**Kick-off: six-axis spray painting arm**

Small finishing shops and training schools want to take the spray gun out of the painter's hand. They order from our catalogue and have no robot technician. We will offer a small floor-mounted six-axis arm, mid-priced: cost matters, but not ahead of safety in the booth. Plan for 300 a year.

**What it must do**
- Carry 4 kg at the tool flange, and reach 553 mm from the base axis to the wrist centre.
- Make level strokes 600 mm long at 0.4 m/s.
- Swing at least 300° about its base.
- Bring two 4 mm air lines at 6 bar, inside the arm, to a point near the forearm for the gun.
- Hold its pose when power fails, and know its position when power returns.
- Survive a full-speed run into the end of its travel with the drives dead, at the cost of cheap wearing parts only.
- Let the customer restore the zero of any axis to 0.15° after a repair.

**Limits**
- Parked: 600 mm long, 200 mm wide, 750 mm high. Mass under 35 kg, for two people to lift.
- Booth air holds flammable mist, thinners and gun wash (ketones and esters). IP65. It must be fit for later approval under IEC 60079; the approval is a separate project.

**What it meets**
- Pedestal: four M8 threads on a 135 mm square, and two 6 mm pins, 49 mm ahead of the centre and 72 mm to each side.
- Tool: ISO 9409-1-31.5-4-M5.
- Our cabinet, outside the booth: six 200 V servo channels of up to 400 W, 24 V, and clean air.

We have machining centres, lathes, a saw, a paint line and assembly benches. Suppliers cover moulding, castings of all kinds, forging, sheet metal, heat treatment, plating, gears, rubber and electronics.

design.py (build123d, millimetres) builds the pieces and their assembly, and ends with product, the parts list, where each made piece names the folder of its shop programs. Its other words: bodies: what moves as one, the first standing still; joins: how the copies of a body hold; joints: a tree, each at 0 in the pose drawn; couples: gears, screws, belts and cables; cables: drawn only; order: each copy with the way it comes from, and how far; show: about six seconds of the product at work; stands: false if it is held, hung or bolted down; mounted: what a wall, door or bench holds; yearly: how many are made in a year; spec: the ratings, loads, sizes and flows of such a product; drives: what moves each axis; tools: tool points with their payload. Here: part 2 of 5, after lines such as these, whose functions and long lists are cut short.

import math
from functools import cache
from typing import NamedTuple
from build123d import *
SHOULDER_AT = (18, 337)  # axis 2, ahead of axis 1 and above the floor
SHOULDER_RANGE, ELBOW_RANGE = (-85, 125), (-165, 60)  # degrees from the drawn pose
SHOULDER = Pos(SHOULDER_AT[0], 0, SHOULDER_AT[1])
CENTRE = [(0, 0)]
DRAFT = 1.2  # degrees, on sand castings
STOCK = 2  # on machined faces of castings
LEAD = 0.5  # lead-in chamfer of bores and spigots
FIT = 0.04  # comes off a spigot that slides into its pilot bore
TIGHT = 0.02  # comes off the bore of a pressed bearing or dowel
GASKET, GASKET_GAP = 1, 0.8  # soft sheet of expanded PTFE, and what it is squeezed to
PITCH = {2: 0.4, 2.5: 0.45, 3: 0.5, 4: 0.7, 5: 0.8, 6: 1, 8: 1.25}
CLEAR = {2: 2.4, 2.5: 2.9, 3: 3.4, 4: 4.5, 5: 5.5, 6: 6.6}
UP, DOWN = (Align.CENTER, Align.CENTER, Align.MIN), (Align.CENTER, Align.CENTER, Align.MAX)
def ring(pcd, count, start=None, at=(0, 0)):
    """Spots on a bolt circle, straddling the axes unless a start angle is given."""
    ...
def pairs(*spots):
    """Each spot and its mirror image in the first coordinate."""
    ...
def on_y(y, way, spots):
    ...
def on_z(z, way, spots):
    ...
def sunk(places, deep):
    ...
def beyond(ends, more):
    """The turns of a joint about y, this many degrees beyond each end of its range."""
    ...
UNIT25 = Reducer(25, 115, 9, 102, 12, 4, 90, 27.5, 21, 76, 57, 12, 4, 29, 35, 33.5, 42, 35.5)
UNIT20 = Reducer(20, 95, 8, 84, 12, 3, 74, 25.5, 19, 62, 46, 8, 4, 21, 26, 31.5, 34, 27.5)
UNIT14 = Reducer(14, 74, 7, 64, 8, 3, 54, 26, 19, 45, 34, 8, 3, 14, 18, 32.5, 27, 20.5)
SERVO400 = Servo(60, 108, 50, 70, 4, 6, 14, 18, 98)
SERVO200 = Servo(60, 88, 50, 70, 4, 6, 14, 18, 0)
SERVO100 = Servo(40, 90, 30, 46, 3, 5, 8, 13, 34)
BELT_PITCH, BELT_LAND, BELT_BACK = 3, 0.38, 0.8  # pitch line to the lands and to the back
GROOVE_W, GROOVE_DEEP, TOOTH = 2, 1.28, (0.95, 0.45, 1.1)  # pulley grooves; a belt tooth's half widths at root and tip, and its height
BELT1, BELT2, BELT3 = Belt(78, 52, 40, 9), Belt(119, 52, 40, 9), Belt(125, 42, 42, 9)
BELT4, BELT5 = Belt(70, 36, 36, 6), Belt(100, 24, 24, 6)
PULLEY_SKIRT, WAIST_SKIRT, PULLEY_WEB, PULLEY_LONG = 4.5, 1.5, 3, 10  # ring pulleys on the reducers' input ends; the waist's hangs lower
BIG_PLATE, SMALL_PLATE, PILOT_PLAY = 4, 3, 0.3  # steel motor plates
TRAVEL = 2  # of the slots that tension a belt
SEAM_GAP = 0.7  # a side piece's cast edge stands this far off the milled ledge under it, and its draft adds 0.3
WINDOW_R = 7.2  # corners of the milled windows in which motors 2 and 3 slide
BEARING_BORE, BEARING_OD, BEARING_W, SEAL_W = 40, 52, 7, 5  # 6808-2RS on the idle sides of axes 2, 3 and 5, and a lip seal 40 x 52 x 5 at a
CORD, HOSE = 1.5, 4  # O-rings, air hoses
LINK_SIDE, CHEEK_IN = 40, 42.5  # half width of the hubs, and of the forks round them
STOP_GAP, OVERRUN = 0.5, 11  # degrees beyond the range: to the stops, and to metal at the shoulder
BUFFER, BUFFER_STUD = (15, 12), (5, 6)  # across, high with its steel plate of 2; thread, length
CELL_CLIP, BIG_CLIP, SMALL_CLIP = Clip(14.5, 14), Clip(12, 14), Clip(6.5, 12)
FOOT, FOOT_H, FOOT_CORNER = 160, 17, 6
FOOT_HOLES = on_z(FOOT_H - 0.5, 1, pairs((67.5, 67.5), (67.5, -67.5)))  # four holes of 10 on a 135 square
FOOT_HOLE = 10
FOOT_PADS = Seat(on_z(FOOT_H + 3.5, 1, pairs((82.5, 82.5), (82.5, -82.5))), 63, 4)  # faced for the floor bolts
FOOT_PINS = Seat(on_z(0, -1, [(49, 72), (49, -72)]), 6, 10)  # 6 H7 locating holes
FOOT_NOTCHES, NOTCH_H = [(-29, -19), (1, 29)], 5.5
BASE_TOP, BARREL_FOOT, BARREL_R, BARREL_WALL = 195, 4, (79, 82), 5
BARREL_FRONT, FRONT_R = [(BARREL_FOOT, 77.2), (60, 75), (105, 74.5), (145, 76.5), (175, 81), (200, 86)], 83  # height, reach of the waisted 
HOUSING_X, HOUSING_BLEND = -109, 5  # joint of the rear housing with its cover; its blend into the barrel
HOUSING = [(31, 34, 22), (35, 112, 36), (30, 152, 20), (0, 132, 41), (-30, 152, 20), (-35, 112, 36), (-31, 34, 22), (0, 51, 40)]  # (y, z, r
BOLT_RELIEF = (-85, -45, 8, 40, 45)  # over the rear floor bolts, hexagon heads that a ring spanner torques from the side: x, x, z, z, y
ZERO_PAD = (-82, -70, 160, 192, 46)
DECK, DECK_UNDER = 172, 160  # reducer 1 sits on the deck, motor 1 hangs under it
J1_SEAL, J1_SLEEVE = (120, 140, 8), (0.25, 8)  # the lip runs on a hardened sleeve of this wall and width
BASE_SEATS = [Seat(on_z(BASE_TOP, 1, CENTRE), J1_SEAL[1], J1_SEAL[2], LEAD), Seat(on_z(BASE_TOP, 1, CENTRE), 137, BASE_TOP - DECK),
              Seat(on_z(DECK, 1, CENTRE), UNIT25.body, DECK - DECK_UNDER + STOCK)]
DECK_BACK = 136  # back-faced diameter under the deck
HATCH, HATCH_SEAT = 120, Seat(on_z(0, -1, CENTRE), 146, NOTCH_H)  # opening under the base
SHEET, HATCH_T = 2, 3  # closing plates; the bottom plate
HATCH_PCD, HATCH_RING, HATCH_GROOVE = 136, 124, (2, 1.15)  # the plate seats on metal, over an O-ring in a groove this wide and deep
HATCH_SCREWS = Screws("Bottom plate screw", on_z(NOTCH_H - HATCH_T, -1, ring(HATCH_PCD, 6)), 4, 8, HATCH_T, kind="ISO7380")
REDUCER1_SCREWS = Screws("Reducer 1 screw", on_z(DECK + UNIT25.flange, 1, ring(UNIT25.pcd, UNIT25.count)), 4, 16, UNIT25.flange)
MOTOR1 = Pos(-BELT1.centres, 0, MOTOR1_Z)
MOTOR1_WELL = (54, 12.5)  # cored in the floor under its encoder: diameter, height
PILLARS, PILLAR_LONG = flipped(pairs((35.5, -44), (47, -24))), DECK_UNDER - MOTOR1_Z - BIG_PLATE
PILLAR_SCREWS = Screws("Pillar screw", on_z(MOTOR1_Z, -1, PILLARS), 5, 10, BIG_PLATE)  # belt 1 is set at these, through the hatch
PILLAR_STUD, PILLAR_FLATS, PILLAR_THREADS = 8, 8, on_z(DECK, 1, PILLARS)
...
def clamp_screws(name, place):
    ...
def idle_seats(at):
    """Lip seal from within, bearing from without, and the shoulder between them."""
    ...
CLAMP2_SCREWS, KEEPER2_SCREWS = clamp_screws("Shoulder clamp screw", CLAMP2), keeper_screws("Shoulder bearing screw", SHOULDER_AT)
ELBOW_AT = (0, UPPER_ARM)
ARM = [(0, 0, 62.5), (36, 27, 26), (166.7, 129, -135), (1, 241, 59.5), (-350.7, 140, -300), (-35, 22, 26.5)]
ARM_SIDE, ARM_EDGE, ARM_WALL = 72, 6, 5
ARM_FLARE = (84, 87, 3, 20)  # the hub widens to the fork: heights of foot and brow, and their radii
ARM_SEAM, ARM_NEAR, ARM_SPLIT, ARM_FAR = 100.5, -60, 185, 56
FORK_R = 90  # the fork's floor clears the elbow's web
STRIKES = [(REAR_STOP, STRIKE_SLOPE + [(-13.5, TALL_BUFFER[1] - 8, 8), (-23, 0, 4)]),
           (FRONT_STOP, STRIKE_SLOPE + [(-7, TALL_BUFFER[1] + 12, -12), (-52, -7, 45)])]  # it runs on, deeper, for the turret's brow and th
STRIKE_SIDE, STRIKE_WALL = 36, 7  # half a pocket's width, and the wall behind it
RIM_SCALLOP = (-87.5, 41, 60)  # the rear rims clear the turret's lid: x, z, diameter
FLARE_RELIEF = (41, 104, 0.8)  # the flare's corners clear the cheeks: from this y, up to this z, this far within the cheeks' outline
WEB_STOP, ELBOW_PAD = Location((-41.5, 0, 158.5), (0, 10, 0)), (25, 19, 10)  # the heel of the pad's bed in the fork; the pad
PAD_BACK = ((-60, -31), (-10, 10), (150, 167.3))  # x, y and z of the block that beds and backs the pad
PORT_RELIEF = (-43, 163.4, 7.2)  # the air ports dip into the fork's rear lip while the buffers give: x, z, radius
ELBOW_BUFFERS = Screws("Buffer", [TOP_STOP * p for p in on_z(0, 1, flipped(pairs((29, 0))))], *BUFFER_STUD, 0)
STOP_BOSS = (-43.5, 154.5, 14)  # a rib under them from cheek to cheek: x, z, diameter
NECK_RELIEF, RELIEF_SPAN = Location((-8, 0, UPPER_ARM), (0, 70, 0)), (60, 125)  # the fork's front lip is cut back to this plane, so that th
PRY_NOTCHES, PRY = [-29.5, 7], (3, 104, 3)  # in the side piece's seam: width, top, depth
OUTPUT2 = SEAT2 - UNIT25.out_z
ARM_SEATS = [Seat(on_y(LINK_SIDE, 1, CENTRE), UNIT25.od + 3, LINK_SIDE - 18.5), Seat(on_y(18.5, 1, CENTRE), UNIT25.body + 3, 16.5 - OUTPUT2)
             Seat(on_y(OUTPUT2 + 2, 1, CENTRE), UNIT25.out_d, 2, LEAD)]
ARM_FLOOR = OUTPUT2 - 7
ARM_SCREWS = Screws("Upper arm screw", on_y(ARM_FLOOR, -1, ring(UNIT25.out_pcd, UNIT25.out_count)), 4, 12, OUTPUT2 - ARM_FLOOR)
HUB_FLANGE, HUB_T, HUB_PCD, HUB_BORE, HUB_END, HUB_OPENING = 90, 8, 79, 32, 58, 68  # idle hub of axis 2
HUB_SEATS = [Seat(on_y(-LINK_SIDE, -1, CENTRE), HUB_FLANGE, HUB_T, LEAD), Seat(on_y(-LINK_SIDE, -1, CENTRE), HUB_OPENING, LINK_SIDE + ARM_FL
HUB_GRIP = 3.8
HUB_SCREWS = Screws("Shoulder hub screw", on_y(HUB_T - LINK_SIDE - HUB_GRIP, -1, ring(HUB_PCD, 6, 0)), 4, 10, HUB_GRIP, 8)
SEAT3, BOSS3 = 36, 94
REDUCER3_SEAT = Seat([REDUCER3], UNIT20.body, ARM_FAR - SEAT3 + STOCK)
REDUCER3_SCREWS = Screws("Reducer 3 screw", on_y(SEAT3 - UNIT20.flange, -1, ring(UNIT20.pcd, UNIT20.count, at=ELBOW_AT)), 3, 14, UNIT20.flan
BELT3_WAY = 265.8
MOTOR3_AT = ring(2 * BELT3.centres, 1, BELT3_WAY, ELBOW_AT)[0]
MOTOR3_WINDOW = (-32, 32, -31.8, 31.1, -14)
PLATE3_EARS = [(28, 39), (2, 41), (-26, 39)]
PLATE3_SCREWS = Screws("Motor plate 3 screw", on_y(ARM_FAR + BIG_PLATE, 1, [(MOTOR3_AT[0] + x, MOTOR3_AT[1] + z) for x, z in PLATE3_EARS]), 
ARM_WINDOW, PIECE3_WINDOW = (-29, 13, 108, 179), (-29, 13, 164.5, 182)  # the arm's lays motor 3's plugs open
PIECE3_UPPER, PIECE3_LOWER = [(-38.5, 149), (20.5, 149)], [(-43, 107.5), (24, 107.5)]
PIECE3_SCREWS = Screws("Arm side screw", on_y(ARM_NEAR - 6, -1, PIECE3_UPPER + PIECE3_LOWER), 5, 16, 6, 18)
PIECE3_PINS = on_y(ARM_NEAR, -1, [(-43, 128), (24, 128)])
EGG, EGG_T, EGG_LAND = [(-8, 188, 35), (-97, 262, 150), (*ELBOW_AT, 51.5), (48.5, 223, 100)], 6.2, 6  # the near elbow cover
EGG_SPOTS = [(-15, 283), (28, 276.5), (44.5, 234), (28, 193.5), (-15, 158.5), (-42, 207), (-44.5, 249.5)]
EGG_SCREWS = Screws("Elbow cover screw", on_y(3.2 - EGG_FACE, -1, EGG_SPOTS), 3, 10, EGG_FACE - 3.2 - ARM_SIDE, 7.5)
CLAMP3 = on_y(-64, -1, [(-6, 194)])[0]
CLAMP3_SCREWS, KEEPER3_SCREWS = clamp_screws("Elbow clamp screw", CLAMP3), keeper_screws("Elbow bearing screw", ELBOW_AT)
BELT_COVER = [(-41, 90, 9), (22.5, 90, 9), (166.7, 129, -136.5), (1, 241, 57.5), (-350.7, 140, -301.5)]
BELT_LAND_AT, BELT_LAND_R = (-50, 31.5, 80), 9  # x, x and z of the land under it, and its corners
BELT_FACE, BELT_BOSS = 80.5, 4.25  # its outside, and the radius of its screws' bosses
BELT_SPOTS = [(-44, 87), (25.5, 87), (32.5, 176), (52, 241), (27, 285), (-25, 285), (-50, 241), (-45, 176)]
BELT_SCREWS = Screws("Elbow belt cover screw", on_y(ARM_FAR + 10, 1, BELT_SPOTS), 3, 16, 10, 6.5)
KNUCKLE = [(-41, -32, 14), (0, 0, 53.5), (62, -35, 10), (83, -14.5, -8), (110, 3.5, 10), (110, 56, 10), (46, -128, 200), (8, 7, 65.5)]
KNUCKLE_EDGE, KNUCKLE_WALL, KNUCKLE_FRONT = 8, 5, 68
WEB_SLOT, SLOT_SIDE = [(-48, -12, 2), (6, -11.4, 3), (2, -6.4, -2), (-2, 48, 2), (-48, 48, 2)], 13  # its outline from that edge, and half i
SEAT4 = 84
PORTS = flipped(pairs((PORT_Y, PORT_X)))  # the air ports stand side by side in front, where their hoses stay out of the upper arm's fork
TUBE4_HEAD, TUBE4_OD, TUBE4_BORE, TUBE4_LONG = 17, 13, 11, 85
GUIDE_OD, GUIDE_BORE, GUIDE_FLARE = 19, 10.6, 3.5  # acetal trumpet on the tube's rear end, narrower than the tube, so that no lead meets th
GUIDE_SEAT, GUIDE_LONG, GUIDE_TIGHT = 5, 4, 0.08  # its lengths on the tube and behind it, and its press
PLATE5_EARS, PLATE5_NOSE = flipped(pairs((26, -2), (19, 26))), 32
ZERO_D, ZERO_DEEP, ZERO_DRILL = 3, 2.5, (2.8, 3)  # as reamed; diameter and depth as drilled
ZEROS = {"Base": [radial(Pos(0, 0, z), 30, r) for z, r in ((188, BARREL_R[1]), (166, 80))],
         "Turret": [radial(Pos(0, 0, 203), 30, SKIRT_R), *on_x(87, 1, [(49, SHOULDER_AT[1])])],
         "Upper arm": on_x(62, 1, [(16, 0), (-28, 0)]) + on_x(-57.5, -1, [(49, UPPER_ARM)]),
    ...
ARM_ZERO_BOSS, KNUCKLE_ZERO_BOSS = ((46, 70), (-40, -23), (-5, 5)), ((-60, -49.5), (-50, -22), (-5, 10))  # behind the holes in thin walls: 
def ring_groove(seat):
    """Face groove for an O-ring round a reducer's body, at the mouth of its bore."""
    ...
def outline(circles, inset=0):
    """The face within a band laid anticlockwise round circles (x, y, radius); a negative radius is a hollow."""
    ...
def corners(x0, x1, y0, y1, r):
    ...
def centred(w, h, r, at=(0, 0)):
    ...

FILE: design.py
def slab(circles, y0, y1, inset=0, draft=0, edge=0):
    """An outline in x and z drawn out from y0 to y1, with draft and a rounded far edge."""
    face, way = Plane.XZ.offset(-y0) * outline(circles, inset), Vector(0, y1 - y0, 0)
    solid = Solid.extrude_taper(face, way, draft) if draft else Solid.extrude(face, way)
    return solid.fillet(edge, solid.faces().sort_by(Axis.Y)[-1 if y1 > y0 else 0].edges()) if edge else solid


def halves(circles, half, edge=0, draft=DRAFT):
    """A body with draft both ways from the parting at y = 0."""
    return [slab(circles, 0, side * half, 0, draft, edge) for side in (-1, 1)]


def beam(circles, x0, x1, inset=0, draft=0, edge=0):
    """An outline in y and z drawn out from x0 to x1."""
    face, way = Plane.YZ.offset(x0) * outline(circles, inset), Vector(x1 - x0, 0, 0)
    solid = Solid.extrude_taper(face, way, draft) if draft else Solid.extrude(face, way)
    return solid.fillet(edge, solid.faces().sort_by(Axis.X)[-1 if x1 > x0 else 0].edges()) if edge else solid


def plate(circles, z0, z1):
    """An outline in x and y drawn out from z0 to z1."""
    return Solid.extrude(Plane.XY.offset(z0) * outline(circles), Vector(0, 0, z1 - z0))


def block(x=(-500, 500), y=(-500, 500), z=(-500, 500)):
    return Solid.make_box(*(abs(b - a) for a, b in (x, y, z)), Plane((min(x), min(y), min(z))))


def rod(at, d, y0, y1, draft=0):
    """A boss along y at (x, z)."""
    plane, long = Plane((at[0], y0, at[1]), x_dir=(1, 0, 0), z_dir=(0, y1 - y0, 0)), abs(y1 - y0)
    return Solid.make_cone(d / 2, d / 2 - long * math.tan(math.radians(draft)), long, plane) if draft else Solid.make_cylinder(d / 2, long, plane)


def chamfered(points):
    """The corners (r, z) of a turned section; a third number chamfers that corner."""
    out = []
    for before, (r, z, *size), after in zip(points[-1:] + points[:-1], points, points[1:] + points[:1]):
        toward = [Vector(p[0] - r, p[1] - z).normalized() * size[0] for p in (before, after)] if size else [Vector()]
        out += [(r + v.X, z + v.Y) for v in toward]
    return out


def section(points):
    """A half section in the plane of x and z, to be revolved."""
    return Face(Wire.make_polygon([(r, 0, z) for r, z in chamfered(points)]))


def drill(places, d, deep):
    with Locations(*places):
        Cylinder(d / 2, deep, align=DOWN, mode=Mode.SUBTRACT)


def hole(points):
    """The room of a stepped hole, from its corners (r, depth) outside the axis."""
    return Solid.revolve(section([(0, 0), *((r, -deep) for r, deep in points), (0, -points[-1][1])]), 360, Axis.Z)


def bore(*seats):
    for seat in seats:
        r = seat.d / 2
        room = hole([(r + seat.lead, 0), (r, seat.lead), (r, seat.deep)] if seat.lead else [(r, 0), (r, seat.deep)])
        add([place * room for place in seat.places], mode=Mode.SUBTRACT)


def thread_room(d, deep):
    """A blind thread, with the tap drill two pitches deeper."""
    r, pitch = d / 2, PITCH[d]
    return hole([(r, 0), (r, deep), (r - pitch / 2, deep), (r - pitch / 2, deep + 2 * pitch)])


def tap(*sets):
    """Blind threads for sets of screws."""
    add([mouth * thread_room(screws.d, screws.thread) for screws in sets for mouth in screws.mouths], mode=Mode.SUBTRACT)


def zero_holes(piece):
    d, deep = ZERO_DRILL
    room = Solid.revolve(section([(0, 1), (ZERO_D / 2, 1), (ZERO_D / 2, -ZERO_DEEP), (d / 2, -ZERO_DEEP), (d / 2, -deep), (0, -deep - 0.3 * d)]), 360, Axis.Z)
    add([place * room for place in ZEROS[piece]], mode=Mode.SUBTRACT)


def clear(screws, above=0):
    """Clearance holes for a set of screws, and counterbores that reach this far above the seats."""
    drill(screws.seats, CLEAR[screws.d], screws.grip)
    if above:
        drill(sunk(screws.seats, -above), screws.pocket, above)


def slots(places, wide, deep, turn=0):
    """Slots that let a motor slide on its screws."""
    room = Solid.extrude(Rot(0, 0, turn) * outline([(s * TRAVEL / 2, 0, wide / 2) for s in (-1, 1)]), Vector(0, 0, -deep))
    add([place * room for place in places], mode=Mode.SUBTRACT)


def dowel_slot(pins, y0, y1):
    """The slot for the first of two dowels; it points at the second."""
    (wide, long), (here, other) = PIN_SLOT, (pin.position for pin in pins)
    ends = [here + (other - here).normalized() * way * (long - wide) / 2 for way in (-1, 1)]
    return slab([(end.X, end.Z, wide / 2) for end in ends], y0, y1)


# ================================================================ base
def bolt_relief(side, inset=0):
    x0, x1, z0, z1, y = BOLT_RELIEF
    return slab(corners(x0, x1, z0, z1, 4), side * (y - inset), side * 80, -inset, -DRAFT)


@cache
def base_body():
    """The base as cast: foot, waisted barrel and rear housing."""
    with BuildPart() as barrel:
        with Locations((0, 0, BARREL_FOOT)):
            Cone(*BARREL_R, BASE_TOP + STOCK - BARREL_FOOT, align=UP)
        loft([Pos(front - FRONT_R, 0, z) * Rot(0, 0, 180) * Face(Wire.make_circle(FRONT_R + max(front - 80, 0))) for z, front in BARREL_FRONT], mode=Mode.INTERSECT)
    with BuildPart() as body:
        add(barrel.part)
        add(beam(HOUSING, HOUSING_X - STOCK, 0))
        fillet(body.edges(Select.NEW), HOUSING_BLEND)
        add([bolt_relief(side) - barrel.part for side in (-1, 1)], mode=Mode.SUBTRACT)
        with BuildPart():
            add(halves(corners(-FOOT / 2 - 1, FOOT / 2 + 1, -STOCK - 1.5, FOOT_H + 1.7, 2), FOOT / 2))
            with Locations(*pairs((FOOT / 2, FOOT / 2), (FOOT / 2, -FOOT / 2))):
                Box(FOOT_CORNER * 2 ** 0.5, FOOT_CORNER * 2 ** 0.5, 60, rotation=(0, 0, 45), mode=Mode.SUBTRACT)
        add(halves(corners(*ZERO_PAD[:4], 2.5), ZERO_PAD[4], 1))
    return body.part


@cache
def base_core():
    with BuildPart() as core:
        add(beam(HOUSING, HOUSING_X - 10, 0, BARREL_WALL))
        add([bolt_relief(side, BARREL_WALL) for side in (-1, 1)], mode=Mode.SUBTRACT)
        add(block(z=(0, FOOT_H - 1)), mode=Mode.SUBTRACT)
        with Locations((-2.5, 0, FOOT_H - 1)):
            Cylinder(BARREL_R[0] - BARREL_WALL - 1.5, DECK_UNDER - FOOT_H, rotation=(0, 0, 180), align=UP)
        with Locations((MOTOR1.position.X, 0, MOTOR1_WELL[1])):
            Cylinder(MOTOR1_WELL[0] / 2, 10, align=UP)
        with Locations((0, 0, DECK_UNDER - STOCK)):  # deck
            Cylinder(BARREL_R[1] - 3, 40, align=UP, mode=Mode.SUBTRACT)
        add(block((WEB_X - STOCK, WEB_X + WEB_T), z=(WEB_FOOT, 200)), mode=Mode.SUBTRACT)
        add(block((POST_X[0] + 1, POST_X[1] - 1), (-22, 22), (DECK_UNDER, 200)), mode=Mode.SUBTRACT)
        for spot in REAR_SPOTS:
            add(beam([(*spot, 6), (spot[0] * 1.1, spot[1] + (spot[1] - PANEL_Z) * 0.05, 6)], HOUSING_X - 11, HOUSING_X + 15), mode=Mode.SUBTRACT)
        revolve(section([(0, -10), (HATCH_SEAT.d / 2 - STOCK, -10), (HATCH_SEAT.d / 2 - STOCK, NOTCH_H - STOCK), (HATCH / 2, NOTCH_H - STOCK), (HATCH / 2, 30), (0, 30)]), Axis.Z)
        wide, narrow = BASE_SEATS[1].d / 2 - STOCK, UNIT25.body / 2 - STOCK
        revolve(section([(0, 140), (narrow, 140), (narrow, DECK + STOCK), (wide, DECK + STOCK), (wide, BASE_TOP + 10), (0, BASE_TOP + 10)]), Axis.Z)
    return core.part


def post_pad():
    return plate(corners(HOUSING_X - 8, POST_X[1] + 1, -24, 24, 5.5), POST_FOOT, POST_FOOT + 2)


def web_pad():
    """What is faced off the web for the board and the cells."""
    right = [(52, WEB_FOOT - 3, 5.5), (CELL_Y + CELL_CLIP.arm, CELL_Z + 1, 5.5), (CELL_Y + 2.5, CELL_Z + 20, 5.5), (BOARD[0] / 2 - 3, DECK_UNDER - 6, 5.5)]
    return beam(right + [(-y, z, r) for y, z, r in right[::-1]], WEB_X - STOCK - 0.5, WEB_X)


HATCH_GROOVE_SECTION = [(HATCH_RING / 2 + a * HATCH_GROOVE[0], NOTCH_H + b * HATCH_GROOVE[1]) for a, b in ((0, 0), (1, 0), (1, 1), (0, 1))]


def make_base():
    with BuildPart() as base:
        add(base_body())
        add(base_core(), mode=Mode.SUBTRACT)
        add(block((HOUSING_X, 500), z=(0, BASE_TOP)), mode=Mode.INTERSECT)
        bore(*BASE_SEATS, ring_groove(BASE_SEATS[2]), HATCH_SEAT, FOOT_PINS, FOOT_PADS)
        drill(on_z(DECK_UNDER, 1, CENTRE), DECK_BACK, STOCK)
        for x in FOOT_NOTCHES:
            add([block(x, (side * 60, side * FOOT), (0, NOTCH_H)) for side in (-1, 1)], mode=Mode.SUBTRACT)
        drill(FOOT_HOLES, FOOT_HOLE, FOOT_H)
        add([post_pad(), web_pad()], mode=Mode.SUBTRACT)
        revolve(section(HATCH_GROOVE_SECTION), Axis.Z, mode=Mode.SUBTRACT)
        drill(PILLAR_THREADS, PILLAR_SCREWS.d, DECK - DECK_UNDER)
        drill(on_z(DECK, 1, HANGERS), HANGER[0], DECK - DECK_UNDER)
        zero_holes("Base")
        tap(REDUCER1_SCREWS, HATCH_SCREWS, REAR_SCREWS, POST_SCREWS, BOARD_STUDS, CLIP_SCREWS, EARTH_SCREWS)
    return base.part


def rear_scoop(more=0):
    return rod(REAR_SCOOP[:2], 2 * (REAR_SCOOP[2] + more), -90, 90)


def rear_bosses(x0):
    return [beam([(y, z, 6.5), (y * 1.1, z + (z - PANEL_Z) * 0.05, 6.5)], x0, REAR_FLOOR, 0, -2) for y, z in REAR_SPOTS]


@cache
def rear_cover_body():
    with BuildPart() as recess:
        add(beam(HOUSING, REAR_END - 1, REAR_FLOOR - STOCK, BARREL_WALL, 2))
        add(beam(corners(-90, 90, 0, PANEL_Z + PANEL[1] / 2 + 2.5, 5), REAR_END - 1, REAR_FLOOR, 0, 2), mode=Mode.INTERSECT)
        add(rear_bosses(REAR_END - 1), mode=Mode.SUBTRACT)
    with BuildPart() as cover:
        add(beam(HOUSING, HOUSING_X - GASKET_GAP + STOCK, REAR_END, 0, DRAFT, 1.5))
        add([rear_scoop(), recess.part], mode=Mode.SUBTRACT)
    return cover.part


@cache
def rear_cover_core():
    mouth = HOUSING_X - GASKET_GAP + STOCK + 1
    with BuildPart() as core:
        add(beam(HOUSING, mouth, REAR_FLOOR + REAR_FLOOR_T, BARREL_WALL, 2))
        add([rear_scoop(BARREL_WALL), *rear_bosses(mouth)], mode=Mode.SUBTRACT)
        drill(COVER_EARTH.places, COVER_EARTH.d - 3, REAR_FLOOR_T)
    return core.part


def make_rear_cover():
    with BuildPart() as cover:
        add(rear_cover_body())
        add([rear_cover_core(), block((HOUSING_X - GASKET_GAP, 0))], mode=Mode.SUBTRACT)
        add(beam(centred(PANEL[0] + 1, PANEL[1] + 1, 12, (0, PANEL_Z)), REAR_FLOOR - STOCK - 1, REAR_FLOOR), mode=Mode.SUBTRACT)
        add(beam(centred(*PANEL, 15, (0, PANEL_Z)), REAR_FLOOR, REAR_FLOOR + REAR_FLOOR_T + 1, PANEL_LAND), mode=Mode.SUBTRACT)
        clear(REAR_SCREWS, HOUSING_X - REAR_END)
        bore(COVER_EARTH, REAR_NOTCHES)
        tap(PANEL_SCREWS, COVER_EARTH_SCREWS)
    return cover.part


def ties(face, spots, r):
    """Outlines of bosses round screws, each run out to the nearest edge of a face."""
    ends = [face.outer_wire().closest_points(Vertex(x, y, 0))[0] for x, y in spots]
    return [[(x, y, r), (end.X, end.Y, r)] for (x, y), end in zip(spots, ends)]


def gasket(outer, inner, spots, d, tab):
    """A flat gasket with an eye round each screw."""
    with BuildPart() as flat:
        with BuildSketch():
            add(outer)
            add(inner.cut(*(outline(tie) for tie in ties(outer, [s for s in spots if outer.is_inside(s)], tab))), mode=Mode.SUBTRACT)
            with Locations(*spots):
                Circle(tab)
                Circle(CLEAR[d] / 2, mode=Mode.SUBTRACT)
        extrude(amount=GASKET / 2, both=True)
    return flat.part


def make_rear_gasket():
    return gasket(outline(HOUSING, 0.4), outline(HOUSING, BARREL_WALL), REAR_SPOTS, 4, 5.5)


def make_connector_panel():
    with BuildPart() as panel:
        with BuildSketch():
            RectangleRounded(*PANEL, 12)
            with Locations(*PANEL_HOLES):
                Circle(CLEAR[PANEL_SCREWS.d] / 2, mode=Mode.SUBTRACT)
            for y, z, thread in (POWER_SOCKET, SIGNAL_SOCKET, RELEASE, PURGE_VALVE, PURGE_SWITCH, PURGE_SOCKET, *AIR_INLETS):
                with Locations((y, z - PANEL_Z)):
                    Circle(thread / 2 + 0.15, mode=Mode.SUBTRACT)
            with Locations((PANEL_EARTH[0], PANEL_EARTH[1] - PANEL_Z)):
                Circle(CLEAR[PANEL_EARTH_SCREWS.d] / 2, mode=Mode.SUBTRACT)
        extrude(amount=SHEET)
    return panel.part


def make_panel_gasket():
    return gasket(outline(centred(*PANEL, 12)), outline(centred(*PANEL, 15), PANEL_LAND), PANEL_HOLES, 3, 3.3)


def make_bottom_plate():
    with BuildPart() as piece:
        with BuildSketch():
            Circle(HATCH_SEAT.d / 2 - 0.5)
            with Locations(*ring(HATCH_PCD, 6)):
                Circle(CLEAR[HATCH_SCREWS.d] / 2, mode=Mode.SUBTRACT)
        extrude(amount=HATCH_T)
    return piece.part


def post_face(x):
    """Half the width of the post's head: it lies a pad's thickness behind the lug's flank."""
    lean = math.radians(180 - STOP_AT)
    return -x * math.tan(lean) - (LUG_W + PAD[2]) / math.cos(lean)


def post_wedge(more, z0, z1):
    rear, front = POST_X
    plan = [(x, side * (post_face(x) + more), z0) for x, side in ((rear, -1), (front, -1), (front, 1), (rear, 1))]
    return Solid.extrude(Face(Wire.make_polygon(plan)), Vector(0, 0, z1 - z0))


POST_PARTS = [(POST_STEM, POST_FOOT + POST_BASE[1], POST_TOP - PAD[1]), (0, POST_TOP - PAD[1], POST_TOP)]  # stem and head
PAD_PLACES = [Pos(sum(POST_X) / 2, side * post_face(sum(POST_X) / 2), POST_TOP - PAD[1] / 2) * Rot(0, 0, side * (STOP_AT - 180)) * Rot(-90 * side, 0, 0) for side in (-1, 1)]


def make_stop_post():
    with BuildPart() as post:
        add(block(POST_X, (-POST_BASE[0] / 2, POST_BASE[0] / 2), (POST_FOOT, POST_FOOT + POST_BASE[1])))
        add([post_wedge(*part) for part in POST_PARTS])
        clear(POST_SCREWS)
    return post.part


def make_stop_pad():
    with BuildPart() as pad:
        with BuildSketch():
            RectangleRounded(*PAD[:2], 1)
        extrude(amount=PAD[2])
    return pad.part


def motor_plate(servo, thick, shape, ears, turn=0, d=4):
    """A steel plate with the servo's pilot hole and threads, and slots for screws of d at its ears."""
    with BuildPart() as piece:
        extrude(shape, thick, dir=(0, 0, 1))
        drill(on_z(thick, 1, CENTRE), servo.pilot + PILOT_PLAY, thick)
        drill(on_z(thick, 1, ring(servo.pcd, 4)), servo.screw, thick)
        slots(on_z(thick, 1, ears), CLEAR[d], thick, turn)
    return piece.part


def make_base_motor_plate():
    ears = [(x + BELT1.centres, y) for x, y in PILLARS]
    shape = [(-24.5, -24.5, 5.5), (*ears[2], 7.5), (*ears[3], 7.5), (-24.5, 24.5, 5.5)]
    return motor_plate(SERVO400, BIG_PLATE, outline(shape), ears, d=PILLAR_SCREWS.d)


def make_shoulder_motor_plate():
    low, high, top = PLATE2_EARS
    shape = [(-24, -24, 6), (24.5, -24.5, 5.5), (*low, 6), (*high, 6), (24.8, 24.8, 6), (*top, 6), (-24.5, 24.5, 5.5)]
    return motor_plate(SERVO400, BIG_PLATE, outline(shape), PLATE2_EARS, BELT2_WAY)


def make_elbow_motor_plate():
    right, middle, left = PLATE3_EARS
    shape = [(-24.5, -24.5, 5.5), (24.5, -24.5, 5.5), (29, 0, 5.5), (*right, 6), (*middle, 6), (*left, 6), (-29, 0, 5.5)]
    return motor_plate(SERVO200, BIG_PLATE, outline(shape), PLATE3_EARS, BELT3_WAY)


def make_wrist_motor_plate():
    (x, _), (_, z), (nose, _), (_, tip) = PLATE5_EARS
    shape = [(-16.3, -16.3, 4), (x, -z, 5.5), (nose, -tip, PLATE5_NOSE - nose), (nose, tip, PLATE5_NOSE - nose), (x, z, 5.5), (-16.3, 16.3, 4)]
    return motor_plate(SERVO100, SMALL_PLATE, outline(shape), PLATE5_EARS)


def make_interface_board():
    with BuildPart() as board:
        with BuildSketch():
            RectangleRounded(*BOARD, 2)
            with Locations(*BOARD_HOLES):
                Circle(1.6, mode=Mode.SUBTRACT)
        extrude(amount=BOARD_T)
    return board.part


# ================================================================ turret
def envelope(side, inset=0):
    """The round of the skirt, flaring upward: the half on one side."""
    def quarter(z, x):
        r, rise = SKIRT_R - 0.3 - inset, 420 - z
        cone = Solid.revolve(section([(0, SKIRT_Z[0] + 1), (r, SKIRT_Z[0] + 1), (r, z), (r + rise * math.tan(math.radians(FLARE)), z + rise), (0, z + rise)]), 90, Axis.Z)
        return cone.rotate(Axis.Z, {(1, 1): 0, (-1, 1): 90, (-1, -1): 180, (1, -1): 270}[x, side])
    return quarter(FLARE_Z["front"], 1).fuse(quarter(FLARE_Z[side], -1))

@cache
def turret_skin(side):
    """One half of the turret's outside, from which casting, side piece and cover are cut."""
    with BuildPart() as skin:
        add(slab(CHEEK, 0, side * TURRET_SIDE, 0, DRAFT))
        chamfer(skin.faces().sort_by(Axis.Y)[-1 if side > 0 else 0].edges(), TURRET_BEVEL)
        add(slab(corners(*TURRET_TAIL, 5), 0, side * TURRET_SIDE, 0, DRAFT, 2.5))
        add(envelope(side), mode=Mode.INTERSECT)
        if side > 0:  # notches for the upper arm's belt cover and its land, while the buffers give
            land = slab(corners(*BELT_LAND_AT, ARM_SEAM, BELT_LAND_R), CHEEK_IN - 1, TURRET_SIDE + 1, 0, -DRAFT)
            add([SHOULDER * turn * land for turn in beyond(SHOULDER_RANGE, OVERRUN)], mode=Mode.SUBTRACT)
    return skin.part


def roof(drop=0):
    """The outline of all that lies above the roof between the cheeks."""
    x, z = RIDGE[0] - drop * math.tan(math.radians(ROOF_SLOPE / 2)), RIDGE[1] - drop
    return [(-120, z), (x, z), (120, z - (120 - x) * math.tan(math.radians(ROOF_SLOPE))), (120, 450), (-120, 450)]


def prism(points, y0, y1):
    return Solid.extrude(Face(Wire.make_polygon([(x, y0, z) for x, z in points])), Vector(0, y1 - y0, 0))


def lug_blend(side):
    """The hollow between one flank of the lug and the skirt."""
    (x, low, _), (_, high, _), y = LUG[0], LUG[-1], LUG_W + LUG_BLEND
    centre = math.sqrt((SKIRT_R + LUG_BLEND) ** 2 - y ** 2)
    with BuildSketch(Plane.XY.offset(low - 3)) as plan:
        Polygon((x, 0), (centre - 0.5, 0), (centre - 0.5, side * y), (x, side * y), align=None)
        with Locations((centre - 0.4, side * (y - 0.1))):
            Circle(LUG_BLEND, mode=Mode.SUBTRACT)
    return Solid.extrude(plan.sketch.face(), Vector(0, 0, high - low + 2.5))


@cache
def turret_body():
    """The turret as cast, before its fork and its room are cored."""
    with BuildPart() as body:
        add([turret_skin(side) for side in (-1, 1)])
        add(block(y=(TURRET_NEAR - STOCK, TURRET_FAR + STOCK)), mode=Mode.INTERSECT)
        with BuildPart():
            revolve(section([(0, SPIGOT_Z - STOCK), (J1_SEAL[0] / 2 + STOCK, SPIGOT_Z - STOCK), (J1_SEAL[0] / 2 + STOCK, SKIRT_Z[0] - STOCK - 1.5), (SKIRT_R, SKIRT_Z[0] - STOCK + 0.5),
                             (SKIRT_R, SKIRT_Z[1] + 0.5), (TURRET_FAR, SKIRT_Z[1] + 4), (0, SKIRT_Z[1] + 4)]), Axis.Z)
            add(prism([(-100, FAR_LEDGE + 3), (100, FAR_LEDGE + 3), (100, 250), (-100, 250)], TURRET_FAR + STOCK, 100).rotate(Axis((0, TURRET_FAR, FAR_LEDGE), (1, 0, 0)), -2), mode=Mode.SUBTRACT)
        add(halves(LUG, LUG_W, 1.5, 3) + [lug_blend(side) for side in (-1, 1)])
        add(halves(corners(*ZERO_PIP[:4], 2), ZERO_PIP[4], 1, 3))
    return body.part


@cache
def turret_fork():
    """The core that parts the cheeks."""
    with BuildPart() as fork:
        add(prism(roof(), -CHEEK_IN, CHEEK_IN))
        add(block((-120, 120), (-90, -CHEEK_IN), (TURRET_SPLIT, 450)))
        add(rod(SHOULDER_AT, 2 * TURRET_SCOOP, -90, -CHEEK_IN))
        add(block((-120, 120), (-90, 90), (0, BROW)), mode=Mode.SUBTRACT)
        with Locations(REAR_STOP):
            Box(*LEDGE, align=DOWN, mode=Mode.SUBTRACT)
        add(rod(SHOULDER_AT, BOSS2, SEAT2 - STOCK, CHEEK_IN), mode=Mode.SUBTRACT)
        add(rod(SHOULDER_AT, UNIT25.body - 2 * STOCK, 0, 80))
    return fork.part


def motor_window(at, window, stock=0):
    x0, x1, z0, z1, floor = window
    return slab(corners(at[0] + x0, at[0] + x1, at[1] + z0, at[1] + z1, WINDOW_R), floor, 80, stock)


def stop_rib():
    """Takes a front buffer's stud, and leads its force into the front wall."""
    long, r, deep, edge = STOP_RIB
    rib = plate([(-long, 0, r), (0, 0, r)], -deep, 0)
    return rib.fillet(edge, rib.edges().group_by(Axis.Z)[0])


@cache
def turret_core():
    with BuildPart() as core:
        add(prism(TURRET_ROOM, TURRET_NEAR + 5.5, TURRET_FAR - 6))
        add(envelope(-1, TURRET_WALL).fuse(envelope(1, TURRET_WALL)), mode=Mode.INTERSECT)
        add([prism(roof(ROOF_T), -90, 90), *(seat * stop_rib() for seat in FRONT_BUFFERS)], mode=Mode.SUBTRACT)
        add([rod(spot, 11, TURRET_NEAR, TURRET_NEAR + 13) for spot in PIECE2_SPOTS], mode=Mode.SUBTRACT)
        add([rod((p.position.X, p.position.Z), 11, TURRET_FAR - 11, TURRET_FAR) for p in PLATE2_SCREWS.seats + FAR_SCREWS.seats[-2:]], mode=Mode.SUBTRACT)
        add(motor_window(MOTOR2_AT, MOTOR2_WINDOW, STOCK))
        add(slab(corners(*TURRET_WINDOW, 5.2), -80, -CHEEK_IN - 6))
        revolve(section([(0, SPIGOT_Z - 10), (UNIT25.body / 2 - 1, SPIGOT_Z - 10), (UNIT25.body / 2 - 1, OUTPUT1 - 2 - STOCK), (TUBE1_HEAD / 2 - STOCK, OUTPUT1 - 2 - STOCK),
                         (TUBE1_HEAD / 2 - STOCK, TURRET_SEAT + STOCK), (ROOF_HOLE / 2, TURRET_SEAT + STOCK), (ROOF_HOLE / 2, RIDGE[1] + 1), (0, RIDGE[1] + 1)]), Axis.Z)
    return core.part


def make_turret():
    with BuildPart() as turret:
        add(turret_body())
        add([turret_fork(), turret_core()], mode=Mode.SUBTRACT)
        r = J1_SEAL[0] / 2
        revolve(section([(0, 170), (110, 170), (110, SKIRT_Z[0]), (r, SKIRT_Z[0]), (r, SPIGOT_Z, 1), (0, SPIGOT_Z)]), Axis.Z, mode=Mode.SUBTRACT)
        add([block(y=(-100, TURRET_NEAR), z=(SKIRT_Z[1], 500)), block(y=(TURRET_FAR, 100), z=(FAR_LEDGE, 500))], mode=Mode.SUBTRACT)
        add([rod(SHOULDER_AT, BOSS2 + 1, SEAT2 - STOCK, SEAT2), motor_window(MOTOR2_AT, MOTOR2_WINDOW)], mode=Mode.SUBTRACT)
        bore(*TURRET_SEATS, REDUCER2_SEAT, ring_groove(REDUCER2_SEAT))
        drill(on_z(TURRET_SEAT, -1, CENTRE), TURRET_BACK, TURRET_FLOOR - TURRET_SEAT + 1)
        clear(TURRET_SCREWS)
        drill(PIECE2_PINS, PIN - TIGHT, PIN_DEEP + 0.5)
        drill(LID_SCREWS.mouths, LID_SCREWS.d, ROOF_T + 0.5)
        zero_holes("Turret")
        tap(REDUCER2_SCREWS, PLATE2_SCREWS, PIECE2_SCREWS, FAR_SCREWS, LEDGE_STUDS, LID_STUDS)
    return turret.part


def above(z, y0, y1):
    """All above a ledge at z, with draft from y0 outward."""
    return slab(corners(-150, 150, z, 500, 5), y0, y1, 0, DRAFT)


def idle_hollow(at):
    """The boss of an idle bearing, and what is cored through it."""
    return rod(at, 66, -BEARING_Y - BEARING_W - STOCK, -CHEEK_IN, -3), rod(at, BEARING_OD - 7, -80, -30, 2)


@cache
def turret_side_casting():
    boss, through = idle_hollow(SHOULDER_AT)
    with BuildPart() as pocket:
        add(slab(NEAR_ROOM, -75, -CHEEK_IN - 5.5, 0, 2))
        add(slab(corners(-150, 150, CLAMP2.position.Z + 8, 500, 5), -75, -46, 0, 2), mode=Mode.INTERSECT)
        add([boss, *(slab(tie, -76, -45, 0, -2) for tie in ties(outline(NEAR_ROOM, -6), HEAD_SPOTS, 5.5))], mode=Mode.SUBTRACT)
    with BuildPart() as piece:
        add(turret_skin(-1))
        add(above(SKIRT_Z[1] + SEAM_GAP, -CHEEK_IN, TURRET_PIECE - STOCK), mode=Mode.INTERSECT)
        add([pocket.part, through], mode=Mode.SUBTRACT)
    return piece.part


@cache
def turret_side_step():
    """What the turret's own near wall takes from the side piece."""
    with BuildPart() as step:
        add(block((-95, 85), (TURRET_NEAR + STOCK, -30), (SKIRT_Z[1] - 10, TURRET_SPLIT + 1)))
        add(rod(SHOULDER_AT, 2 * TURRET_SCOOP - 2, -70, -20), mode=Mode.SUBTRACT)
        fillet(step.edges().filter_by(Axis.Y), 7.5)
    return step.part


def make_turret_side_piece():
    with BuildPart() as piece:
        add(turret_side_casting())
        add([turret_side_step().moved(Pos(0, -STOCK, 0)), block(y=(-100, TURRET_PIECE))], mode=Mode.SUBTRACT)
        add(slab(corners(*TURRET_WINDOW, 5.2), -80, -50), mode=Mode.SUBTRACT)
        add(rod(SHOULDER_AT, 68, -BEARING_Y - BEARING_W - STOCK - 0.5, -BEARING_Y - BEARING_W), mode=Mode.SUBTRACT)
        bore(*idle_seats(SHOULDER_AT))
        clear(PIECE2_SCREWS, 5)
        drill(sunk(PIECE2_PINS[1:], -8), PIN, 8)
        add(dowel_slot(PIECE2_PINS, TURRET_PIECE, TURRET_NEAR), mode=Mode.SUBTRACT)
        tap(NEAR_SCREWS, CLAMP2_SCREWS, KEEPER2_SCREWS)
    return piece.part


COVER_JOINT = {-1: TURRET_PIECE - GASKET_GAP, 1: TURRET_FAR + GASKET_GAP}
COVER_RIM = {side: y - side * COVER_WALL for side, y in COVER_JOINT.items()}  # as cast, with a lip that keeps its edges blunt


@cache
def shoulder_cover_body(side):
    with BuildPart() as cover:
        add(turret_skin(side))
        add(above((SKIRT_Z[1] if side < 0 else FAR_LEDGE) + 0.4, COVER_JOINT[side], side * (TURRET_SIDE + 1)), mode=Mode.INTERSECT)
        if side < 0:  # the tail belongs to the side piece
            add(slab(CHEEK, 0, -TURRET_SIDE - 1, -0.01, DRAFT), mode=Mode.INTERSECT)
        extrude(cover.faces().filter_by(Axis.Y).sort_by(Axis.Y)[0 if side > 0 else -1], COVER_WALL)
    return cover.part


@cache
def shoulder_cover_core(side):
    room, spots, boss, edge = (NEAR_ROOM, NEAR_SPOTS, 6.8, 2.5) if side < 0 else (FAR_ROOM, FAR_SPOTS, 6.2, 5.8)
    rim, floor = COVER_RIM[side], side * (TURRET_SIDE - COVER_FLOOR)
    with BuildPart() as core:
        add(slab(room, rim, floor, -0.1, 2, edge))
        add(envelope(side, COVER_FLOOR), mode=Mode.INTERSECT)
        add([slab(tie, rim, floor + side, 0, -2) for tie in ties(outline(room, -6), spots, boss)], mode=Mode.SUBTRACT)
        if side < 0:  # pad behind the oval plate
            add(slab(centred(OVAL[0] - 6, 15, 7, OVAL_AT), floor + 1.5, floor - 1, 0, -20), mode=Mode.SUBTRACT)
    return core.part


def oval(more=0, at=(0, 0)):
    return [(at[0] + s * (OVAL[0] - OVAL[1]) / 2, at[1], OVAL[1] / 2 + more) for s in (-1, 1)]


def make_shoulder_cover():
    with BuildPart() as cover:
        add(shoulder_cover_body(-1))
        add([shoulder_cover_core(-1), block(y=(COVER_JOINT[-1], 0))], mode=Mode.SUBTRACT)
        clear(NEAR_SCREWS, 8)
        add(slab(oval(0.6, OVAL_AT), -TURRET_SIDE - 1, OVAL_FACE), mode=Mode.SUBTRACT)
        drill(on_y(OVAL_FACE, -1, [OVAL_AT]), OVAL_SLOT, 6)
        drill(OVAL_SCREWS.mouths, OVAL_SCREWS.d, 6)
    return cover.part


def make_shoulder_belt_cover():
    with BuildPart() as cover:
        add(shoulder_cover_body(1))
        add([shoulder_cover_core(1), block(y=(0, COVER_JOINT[1]))], mode=Mode.SUBTRACT)
        clear(FAR_SCREWS, 16)
    return cover.part


def make_shoulder_gasket():
    return gasket(outline(NEAR_ROOM, -4), outline(NEAR_ROOM), NEAR_SPOTS, 4, 4.2)


def make_shoulder_belt_gasket():
    return gasket(outline(FAR_ROOM, -3.3), outline(FAR_ROOM), FAR_SPOTS, 4, 5)


def make_oval_plate():
    with BuildPart() as piece:
        extrude(outline(oval()), SHEET, dir=(0, 0, 1))
        drill(on_z(SHEET, 1, OVAL_HOLES), CLEAR[OVAL_SCREWS.d], SHEET)
    return piece.part


def make_oval_gasket():
    return gasket(outline(oval()), Face(Wire.make_circle(OVAL_SLOT / 2)), OVAL_HOLES, OVAL_SCREWS.d, 3)


def make_turret_lid():
    """Bent over the ridge of the roof and bedded in sealant. The front buffers stand on it."""
    tilt, lap = Rot(0, ROOF_SLOPE, 0), LID_BEND * math.tan(math.radians(ROOF_SLOPE / 2))
    with BuildPart() as lid:
        for leg, x in ((Location(), (-LID[0], -lap)), (tilt, (lap, LID[1]))):
            add(leg * block(x, (-LID[2] / 2, LID[2] / 2), (0, SHEET)))
        bend = lid.faces().filter_by(Axis.X).sort_by(Axis.X)[-1]
        revolve(bend, Axis((-lap, 0, -LID_BEND), (0, 1, 0)), ROOF_SLOPE)
        with BuildSketch():
            for corner in LID_CUTS:
                Polygon(*corner, align=None)
        extrude(amount=SHEET, mode=Mode.SUBTRACT)
        for screws in (LID_SCREWS, LID_STUDS):
            clear(screws._replace(seats=[ROOF.inverse() * p for p in screws.seats]))
    return lid.part


CLAMP_SEATS = clamp_screws("Clamp screw", Location())._replace(pocket=6)


def side_by_side(widths):
    """The middles of leads in a row, from the middle of the row."""
    pitches = [w + LEAD_GAP for w in widths]
    return [sum(pitches[:k]) + p / 2 - sum(pitches) / 2 for k, p in enumerate(pitches)]


COMB_AT = side_by_side([LEADS[kind][0] for kind in COMB])
CHANNEL = (2 * COMB_AT[-1] + HOSE, LEADS["E"][0] - LEAD_GRIP)  # grips the encoder leads
COMB_GROOVES = [(x, LEADS[kind][0], LEADS[kind][0] - LEAD_GRIP * (kind == "P")) for x, kind in zip(COMB_AT, COMB) if kind != "E"]  # place, width, depth; hoses aren't pinched


def make_cable_clamp():
    with BuildPart() as clamp:
        Box(*CLAMP, align=UP)
        Box(CHANNEL[0], CLAMP[1], CHANNEL[1], align=UP, mode=Mode.SUBTRACT)
        for x, wide, deep in COMB_GROOVES:
            with Locations((x, 0)):
                Box(wide + 2 * LEAD_GAP, CLAMP[1], deep, align=UP, mode=Mode.SUBTRACT)
        clear(CLAMP_SEATS, 4)
    return clamp.part


TUBE1 = [(TUBE1_BORE / 2, -72, 1), (TUBE1_OD / 2, -72), (TUBE1_OD / 2, -4.5), (TUBE1_HEAD / 2 - FIT / 2, -4.5, LEAD), (TUBE1_HEAD / 2 - FIT / 2, 0), (TUBE1_HEAD / 2 + 2, 0), (TUBE1_HEAD / 2 + 2, 1.5), (TUBE1_BORE / 2, 1.5, 3)]
TUBE4 = [(TUBE4_BORE / 2, -TUBE4_LONG), (TUBE4_OD / 2, -TUBE4_LONG, 0.3), (TUBE4_OD / 2, 0), (TUBE4_HEAD / 2 - FIT / 2, 0, LEAD), (TUBE4_HEAD / 2 - FIT / 2, 4), (TUBE4_BORE / 2, 4, 1.5)]
GUIDE = [(GUIDE_BORE / 2, -GUIDE_LONG), (GUIDE_OD / 2, -GUIDE_LONG, LEAD), (GUIDE_OD / 2, GUIDE_SEAT, LEAD), ((TUBE4_OD - GUIDE_TIGHT) / 2, GUIDE_SEAT, LEAD),
         ((TUBE4_OD - GUIDE_TIGHT) / 2, 0), (GUIDE_BORE / 2, 0)]


def turned(points):
    with BuildPart() as piece:
        revolve(section(points), Axis.Z)
    return piece.part


def make_base_cable_tube():
    return turned(TUBE1)


def make_roll_cable_tube():
    return turned(TUBE4)


def make_cable_guide():
    with BuildPart() as guide:
        revolve(section(GUIDE), Axis.Z)
        fillet(guide.faces().sort_by(Axis.Z)[0].inner_wires()[0].edges(), GUIDE_FLARE)
    return guide.part


def pulley_section(unit, teeth, skirt):
    r, end = teeth * BELT_PITCH / math.tau - BELT_LAND, PULLEY_LONG - skirt
    return [(unit.in_d / 2, -skirt, 0.3), (r, -skirt), (r, end), (unit.in_d / 2, end), (unit.in_d / 2, PULLEY_WEB), (unit.bore / 2, PULLEY_WEB), (unit.bore / 2, 0), (unit.in_d / 2, 0)]


def cut_grooves(teeth, z, long):
    r = teeth * BELT_PITCH / math.tau - BELT_LAND - GROOVE_DEEP + GROOVE_W / 2
    groove = Solid.extrude(Pos(0, 0, z) * outline([(r, 0, GROOVE_W / 2), (r + 2, 0, GROOVE_W / 2)]), Vector(0, 0, long))
    with PolarLocations(0, teeth):
        add(groove, mode=Mode.SUBTRACT)


def ring_pulley(unit, teeth, skirt=PULLEY_SKIRT):
    with BuildPart() as pulley:
        revolve(section(pulley_section(unit, teeth, skirt)), Axis.Z)
        cut_grooves(teeth, -skirt, PULLEY_LONG)
        drill(on_z(PULLEY_WEB, 1, ring(unit.in_pcd, 6, 0)), CLEAR[3], PULLEY_WEB)
    return pulley.part


def make_waist_pulley():
    return ring_pulley(UNIT25, BELT1.driven, WAIST_SKIRT)


def make_pulley_52():
    return ring_pulley(UNIT25, BELT2.driven)


def make_pulley_42():
    return ring_pulley(UNIT20, BELT3.driven)


def make_pulley_36():
    return ring_pulley(UNIT14, BELT4.driven)


# ================================================================ upper arm
@cache
def arm_skin(wall=0):
    """The upper arm's outside, or the room this far within it: a waisted outline, narrow at the hub and wide at the fork."""
    foot, brow, hollow, round_ = ARM_FLARE
    near, wide = LINK_SIDE - wall, ARM_SIDE - wall
    with BuildSketch(Plane.YZ) as flank:
        Polygon((near, -90), (90, -90), (90, 330), (wide, 330), (wide, brow + wall), (near, foot - 1 + wall), align=None)
        fillet(flank.vertices().sort_by_distance((near, foot))[0], hollow + wall)
        fillet(flank.vertices().sort_by_distance((wide, brow))[0], round_ - wall)
    with BuildPart() as skin:
        add(slab(ARM, 0, wide + 2, wall, DRAFT))
        extrude(flank.sketch, 100, both=True, mode=Mode.SUBTRACT)
        if not wall:
            rim = [f for f in skin.faces() if f.bounding_box().min.Y < 1]
            fillet([e for f in rim for e in f.edges() if e.bounding_box().min.Y > 1], ARM_EDGE)
        mirror(about=Plane.XZ)
    return skin.part


def flare_reliefs(wall=0):
    """What the turret's cheeks take from the corners of the flare while the buffers give, with this much wall behind it."""
    y, top, inset = FLARE_RELIEF
    cheeks = [slab(CHEEK, side * (y - wall), side * TURRET_SIDE, inset - wall) for side in (-1, 1)]
    return [((SHOULDER * turn).inverse() * cheek) & block(z=(BELT_LAND_AT[2], top + wall)) for turn in beyond(SHOULDER_RANGE, OVERRUN) for cheek in cheeks]


def strike_pockets(wall=0):
    """The cores of the pockets for the shoulder's buffers, with this much wall round them."""
    return [(SHOULDER * turn).inverse() * stop * slab(shape, -STRIKE_SIDE - wall, STRIKE_SIDE + wall, -wall) for turn, (stop, shape) in zip(beyond(SHOULDER_RANGE, STOP_GAP), STRIKES)]


@cache
def arm_body():
    """The upper arm as cast, before its fork, its pockets and its room are cored."""
    with BuildPart() as body:
        add(arm_skin())
        add(flare_reliefs(), mode=Mode.SUBTRACT)
        add([rod(RIM_SCALLOP[:2], RIM_SCALLOP[2], 0, side * CHEEK_IN, -DRAFT) for side in (-1, 1)], mode=Mode.SUBTRACT)
        add(slab(corners(*BELT_LAND_AT, ARM_SEAM, BELT_LAND_R), 30, ARM_FAR + 4, 0, DRAFT))  # land for the belt cover
        add(block(y=(ARM_FAR + STOCK, 100)), mode=Mode.SUBTRACT)
        add(slab(corners(-150, 150, ARM_SEAM + STOCK, 400, 5), ARM_NEAR - STOCK, -90, 0, -2), mode=Mode.SUBTRACT)
    return body.part


@cache
def arm_fork():
    with BuildPart() as fork:
        add(rod(ELBOW_AT, 2 * FORK_R, -CHEEK_IN, CHEEK_IN))
        add(block((-95, 95), (-90, -CHEEK_IN), (ARM_SPLIT, 335)))
        add(rod(ELBOW_AT, BOSS3, SEAT3 - STOCK, CHEEK_IN), mode=Mode.SUBTRACT)
        add(rod(ELBOW_AT, UNIT20.body - 2 * STOCK, 0, 80))
        add(NECK_RELIEF * block(RELIEF_SPAN, (-CHEEK_IN, CHEEK_IN), (0, 20)))
        drill(ELBOW_BUFFERS.seats, BUFFER[0], BUFFER[1])
        with Locations(*ELBOW_BUFFERS.seats):
            Cylinder(BUFFER[0] / 2 + 1, BUFFER[1], align=UP)
        add(block(*PAD_BACK), mode=Mode.SUBTRACT)
        add(WEB_STOP * block((0, ELBOW_PAD[0]), (-SLOT_SIDE, SLOT_SIDE), (0, ELBOW_PAD[2] + 2)))
        x, z, r = PORT_RELIEF
        add([plate([(PAD_BACK[0][0], y, r), (x, y, r)], z, z + BUFFER[1]) for _, y in PORTS])
    return fork.part


@cache
def arm_core():
    with BuildPart() as core:
        add(arm_skin(ARM_WALL))
        add(block(y=(ARM_NEAR + ARM_WALL, ARM_FAR - 6), z=(-100, ARM_WINDOW[3])), mode=Mode.INTERSECT)
        add(rod(ELBOW_AT, 2 * FORK_R + 6.6, -CHEEK_IN - 4, 90), mode=Mode.SUBTRACT)
        add([rod((0, 0), 128, 13.5, 60), rod((0, 0), 102, ARM_FLOOR - STOCK, 60), rod((0, 0), HUB_FLANGE + 8, -60, HUB_T - LINK_SIDE + 10)], mode=Mode.SUBTRACT)
        add([slab(corners(*x, ARM_SEAM, 200, 4), ARM_NEAR, -CHEEK_IN - 3) for x in ((-70, -33), (15, 60))], mode=Mode.SUBTRACT)  # lands for the side piece's screws
        add([rod(spot, 9, ARM_FAR - 12, ARM_FAR) for spot in BELT_SPOTS[:2]], mode=Mode.SUBTRACT)
        add([rod(STOP_BOSS[:2], STOP_BOSS[2], ARM_NEAR, ARM_FAR), NECK_RELIEF * block(RELIEF_SPAN, z=(-ARM_WALL, 20))], mode=Mode.SUBTRACT)
        add([*strike_pockets(STRIKE_WALL), block(*ARM_ZERO_BOSS)], mode=Mode.SUBTRACT)
        add(flare_reliefs(ARM_WALL), mode=Mode.SUBTRACT)
        add(motor_window(MOTOR3_AT, MOTOR3_WINDOW, STOCK))
        add(slab(corners(*ARM_WINDOW, 5), -80, ARM_NEAR + 8))
        add([rod((0, 0), UNIT25.od - 3, 18.5 + STOCK, 55), rod((0, 0), UNIT25.body - 2, OUTPUT2 + 2 + STOCK, 30), rod((0, 0), UNIT25.shaft + 5, -10, 30)])
        add([rod((0, 0), HUB_OPENING - 2 * STOCK, -40, -10), rod((0, 0), HUB_FLANGE - 2 * STOCK, -55, HUB_T - LINK_SIDE - STOCK)])
    return core.part


def make_upper_arm():
    with BuildPart() as arm:
        add(arm_body())
        add([arm_fork(), arm_core(), *strike_pockets()], mode=Mode.SUBTRACT)
        add([block(y=(ARM_FAR, 100)), block(y=(-100, ARM_NEAR), z=(ARM_SEAM, 500))], mode=Mode.SUBTRACT)
        add([rod(ELBOW_AT, BOSS3 + 1, SEAT3 - STOCK, SEAT3), motor_window(MOTOR3_AT, MOTOR3_WINDOW)], mode=Mode.SUBTRACT)
        bore(*ARM_SEATS, *HUB_SEATS, REDUCER3_SEAT, ring_groove(REDUCER3_SEAT))
        clear(ARM_SCREWS)
        drill(PIECE3_PINS, PIN - TIGHT, PIN_DEEP + 0.5)
        tap(HUB_SCREWS, REDUCER3_SCREWS, PLATE3_SCREWS, PIECE3_SCREWS, BELT_SCREWS, ELBOW_BUFFERS)
        zero_holes("Upper arm")
    return arm.part


def make_elbow_pad():
    with BuildPart() as pad:
        with BuildSketch():
            RectangleRounded(*ELBOW_PAD[:2], 1, align=(Align.MIN, Align.CENTER))
        extrude(amount=ELBOW_PAD[2])
    return pad.part


SHOULDER_HUB = [(HUB_BORE / 2, 0, 1.5), (HUB_FLANGE / 2 - FIT / 2, 0, LEAD), (HUB_FLANGE / 2 - FIT / 2, HUB_T, LEAD), (BEARING_BORE / 2 - 0.01, HUB_T),
                (BEARING_BORE / 2 - 0.01, HUB_T + HUB_END - LINK_SIDE, 1), (HUB_BORE / 2, HUB_T + HUB_END - LINK_SIDE, 1.5)]
HUB_HOLES = HUB_SCREWS._replace(seats=on_z(HUB_GRIP, 1, ring(HUB_PCD, 6, 0)))


def make_shoulder_hub():
    with BuildPart() as hub:
        revolve(section(SHOULDER_HUB), Axis.Z)
        clear(HUB_HOLES, HUB_T)
    return hub.part


@cache
def arm_side_casting():
    boss, through = idle_hollow(ELBOW_AT)
    with BuildPart() as pocket:
        add(slab(EGG, -ARM_SIDE - STOCK - 1, -CHEEK_IN - 5.5, EGG_LAND - 0.1, 2))
        add(slab(corners(-90, 90, 100, CLAMP3.position.Z + 7, 5), CLAMP3.position.Y - STOCK, -40, 0, -2), mode=Mode.SUBTRACT)
        add([boss, *(rod(spot, 9, -76, -45, -2) for spot in EGG_SPOTS)], mode=Mode.SUBTRACT)
    with BuildPart() as piece:
        add(arm_skin())
        add(above(ARM_SEAM + SEAM_GAP, -CHEEK_IN, -ARM_SIDE - 1), mode=Mode.INTERSECT)
        add(slab(EGG, -ARM_SIDE + 4, -ARM_SIDE - STOCK, 0.3, DRAFT))
        add([pocket.part, through], mode=Mode.SUBTRACT)
    return piece.part


@cache
def arm_side_step():
    """What the upper arm's own near wall takes from the side piece."""
    return block((-90, 90), (ARM_NEAR + STOCK, -30), (90, ARM_SPLIT + 1))

def lower_notches():
    """The two lower screw pockets open toward the seam and the flanks."""
    r = PIECE3_SCREWS.pocket / 2 + 1
    return [[(x, z - 8, r), (x + math.copysign(9, x), z - 8, r), (x, z + 0.5, r)][::1 if x > 0 else -1] for x, z in PIECE3_LOWER]


PRY_ENDS = (ARM_SEAM - PRY[0], PRY[1] - PRY[0] / 2)
CLAMP3_PADS = [centred(CLAMP[0] + 3, 15, 3.2, (CLAMP3.position.X, CLAMP3.position.Z + 1)), corners(*PIECE3_WINDOW[:2], PIECE3_WINDOW[3] - 8, CLAMP3.position.Z, 3.2)]


def make_arm_side_piece():
    seat = PIECE3_SCREWS.seats[0].position.Y
    with BuildPart() as piece:
        add(arm_side_casting())
        add([arm_side_step().moved(Pos(0, -STOCK, 0)), block(y=(-100, -ARM_SIDE))], mode=Mode.SUBTRACT)
        add(slab(corners(*PIECE3_WINDOW, 5.2), -ARM_SIDE, ARM_NEAR), mode=Mode.SUBTRACT)
        for pad in CLAMP3_PADS:
            add(slab(pad, -ARM_SIDE, CLAMP3.position.Y), mode=Mode.SUBTRACT)
        add(rod(ELBOW_AT, 68, -BEARING_Y - BEARING_W - STOCK - 0.5, -BEARING_Y - BEARING_W), mode=Mode.SUBTRACT)
        bore(*idle_seats(ELBOW_AT))
        clear(PIECE3_SCREWS, 7)
        add([slab(notch, -ARM_SIDE, seat) for notch in lower_notches()], mode=Mode.SUBTRACT)
        add([slab([(x, z, PRY[0] / 2) for z in PRY_ENDS], -ARM_SIDE, PRY[2] - ARM_SIDE) for x in PRY_NOTCHES], mode=Mode.SUBTRACT)
        drill([PIECE3_PINS[1] * Rot(180, 0, 0)], PIN, PIN_DEEP + 0.5)
        add(dowel_slot(PIECE3_PINS, ARM_NEAR, ARM_NEAR - PIN_DEEP - 0.5), mode=Mode.SUBTRACT)
        tap(EGG_SCREWS, CLAMP3_SCREWS, KEEPER3_SCREWS)
    return piece.part


def pocket_face(circles, inset, spots, boss, corner):
    """A milled pocket within an outline, with a boss round each screw."""
    with BuildSketch() as pocket:
        add(outline(circles, inset))
        with Locations(*spots):
            Circle(boss, mode=Mode.SUBTRACT)
    return Face(pocket.faces().sort_by(SortBy.AREA)[-1].outer_wire().offset_2d(-corner).offset_2d(corner))


EGG_HOLES = EGG_SCREWS._replace(seats=on_z(EGG_SCREWS.grip - GASKET_GAP, 1, EGG_SPOTS))
EGG_POCKET, EGG_EDGE, EGG_BOSS = 3, 2, (5.5, 5.5)  # radius of the bosses, and of the pocket's corners


def make_elbow_cover():
    with BuildPart() as cover:
        extrude(outline(EGG), EGG_T, dir=(0, 0, 1))
        fillet(cover.edges().group_by(Axis.Z)[-1], EGG_EDGE)
        extrude(pocket_face(EGG, EGG_LAND, EGG_SPOTS, *EGG_BOSS), EGG_POCKET, dir=(0, 0, 1), mode=Mode.SUBTRACT)
        clear(EGG_HOLES, 4)
    return cover.part


def make_elbow_gasket():
    return gasket(outline(EGG, 0.5), outline(EGG, EGG_LAND), EGG_SPOTS, 3, 3.8)


BELT_RIM = ARM_FAR + GASKET_GAP - STOCK  # as cast


def belt_cover_body():
    return slab(BELT_COVER, BELT_RIM, BELT_FACE, 0, DRAFT, ARM_EDGE)


@cache
def belt_cover_core():
    with BuildPart() as core:
        add(slab(BELT_COVER, BELT_RIM, BELT_FACE - COVER_WALL, COVER_WALL, DRAFT, 3))
        add([slab(tie, BELT_RIM, BELT_FACE, 0, -2) for tie in ties(outline(BELT_COVER), BELT_SPOTS, BELT_BOSS)], mode=Mode.SUBTRACT)
    return core.part


def make_elbow_belt_cover():
    with BuildPart() as cover:
        add(belt_cover_body())
        add([belt_cover_core(), block(y=(0, ARM_FAR + GASKET_GAP))], mode=Mode.SUBTRACT)
        clear(BELT_SCREWS, 15)
    return cover.part


def make_elbow_belt_gasket():
    return gasket(outline(BELT_COVER, 0.2), outline(BELT_COVER, COVER_WALL), BELT_SPOTS, 3, BELT_BOSS)


# ================================================================ elbow housing
@cache
def knuckle_skin():
    with BuildPart() as skin:
        add(halves(KNUCKLE, LINK_SIDE, KNUCKLE_EDGE))
        add([slab(corners(SEAT4 + STOCK + 0.5, 140, -40, 100, 5), 0, side * 50, 0, -DRAFT) for side in (-1, 1)], mode=Mode.SUBTRACT)
    return skin.part
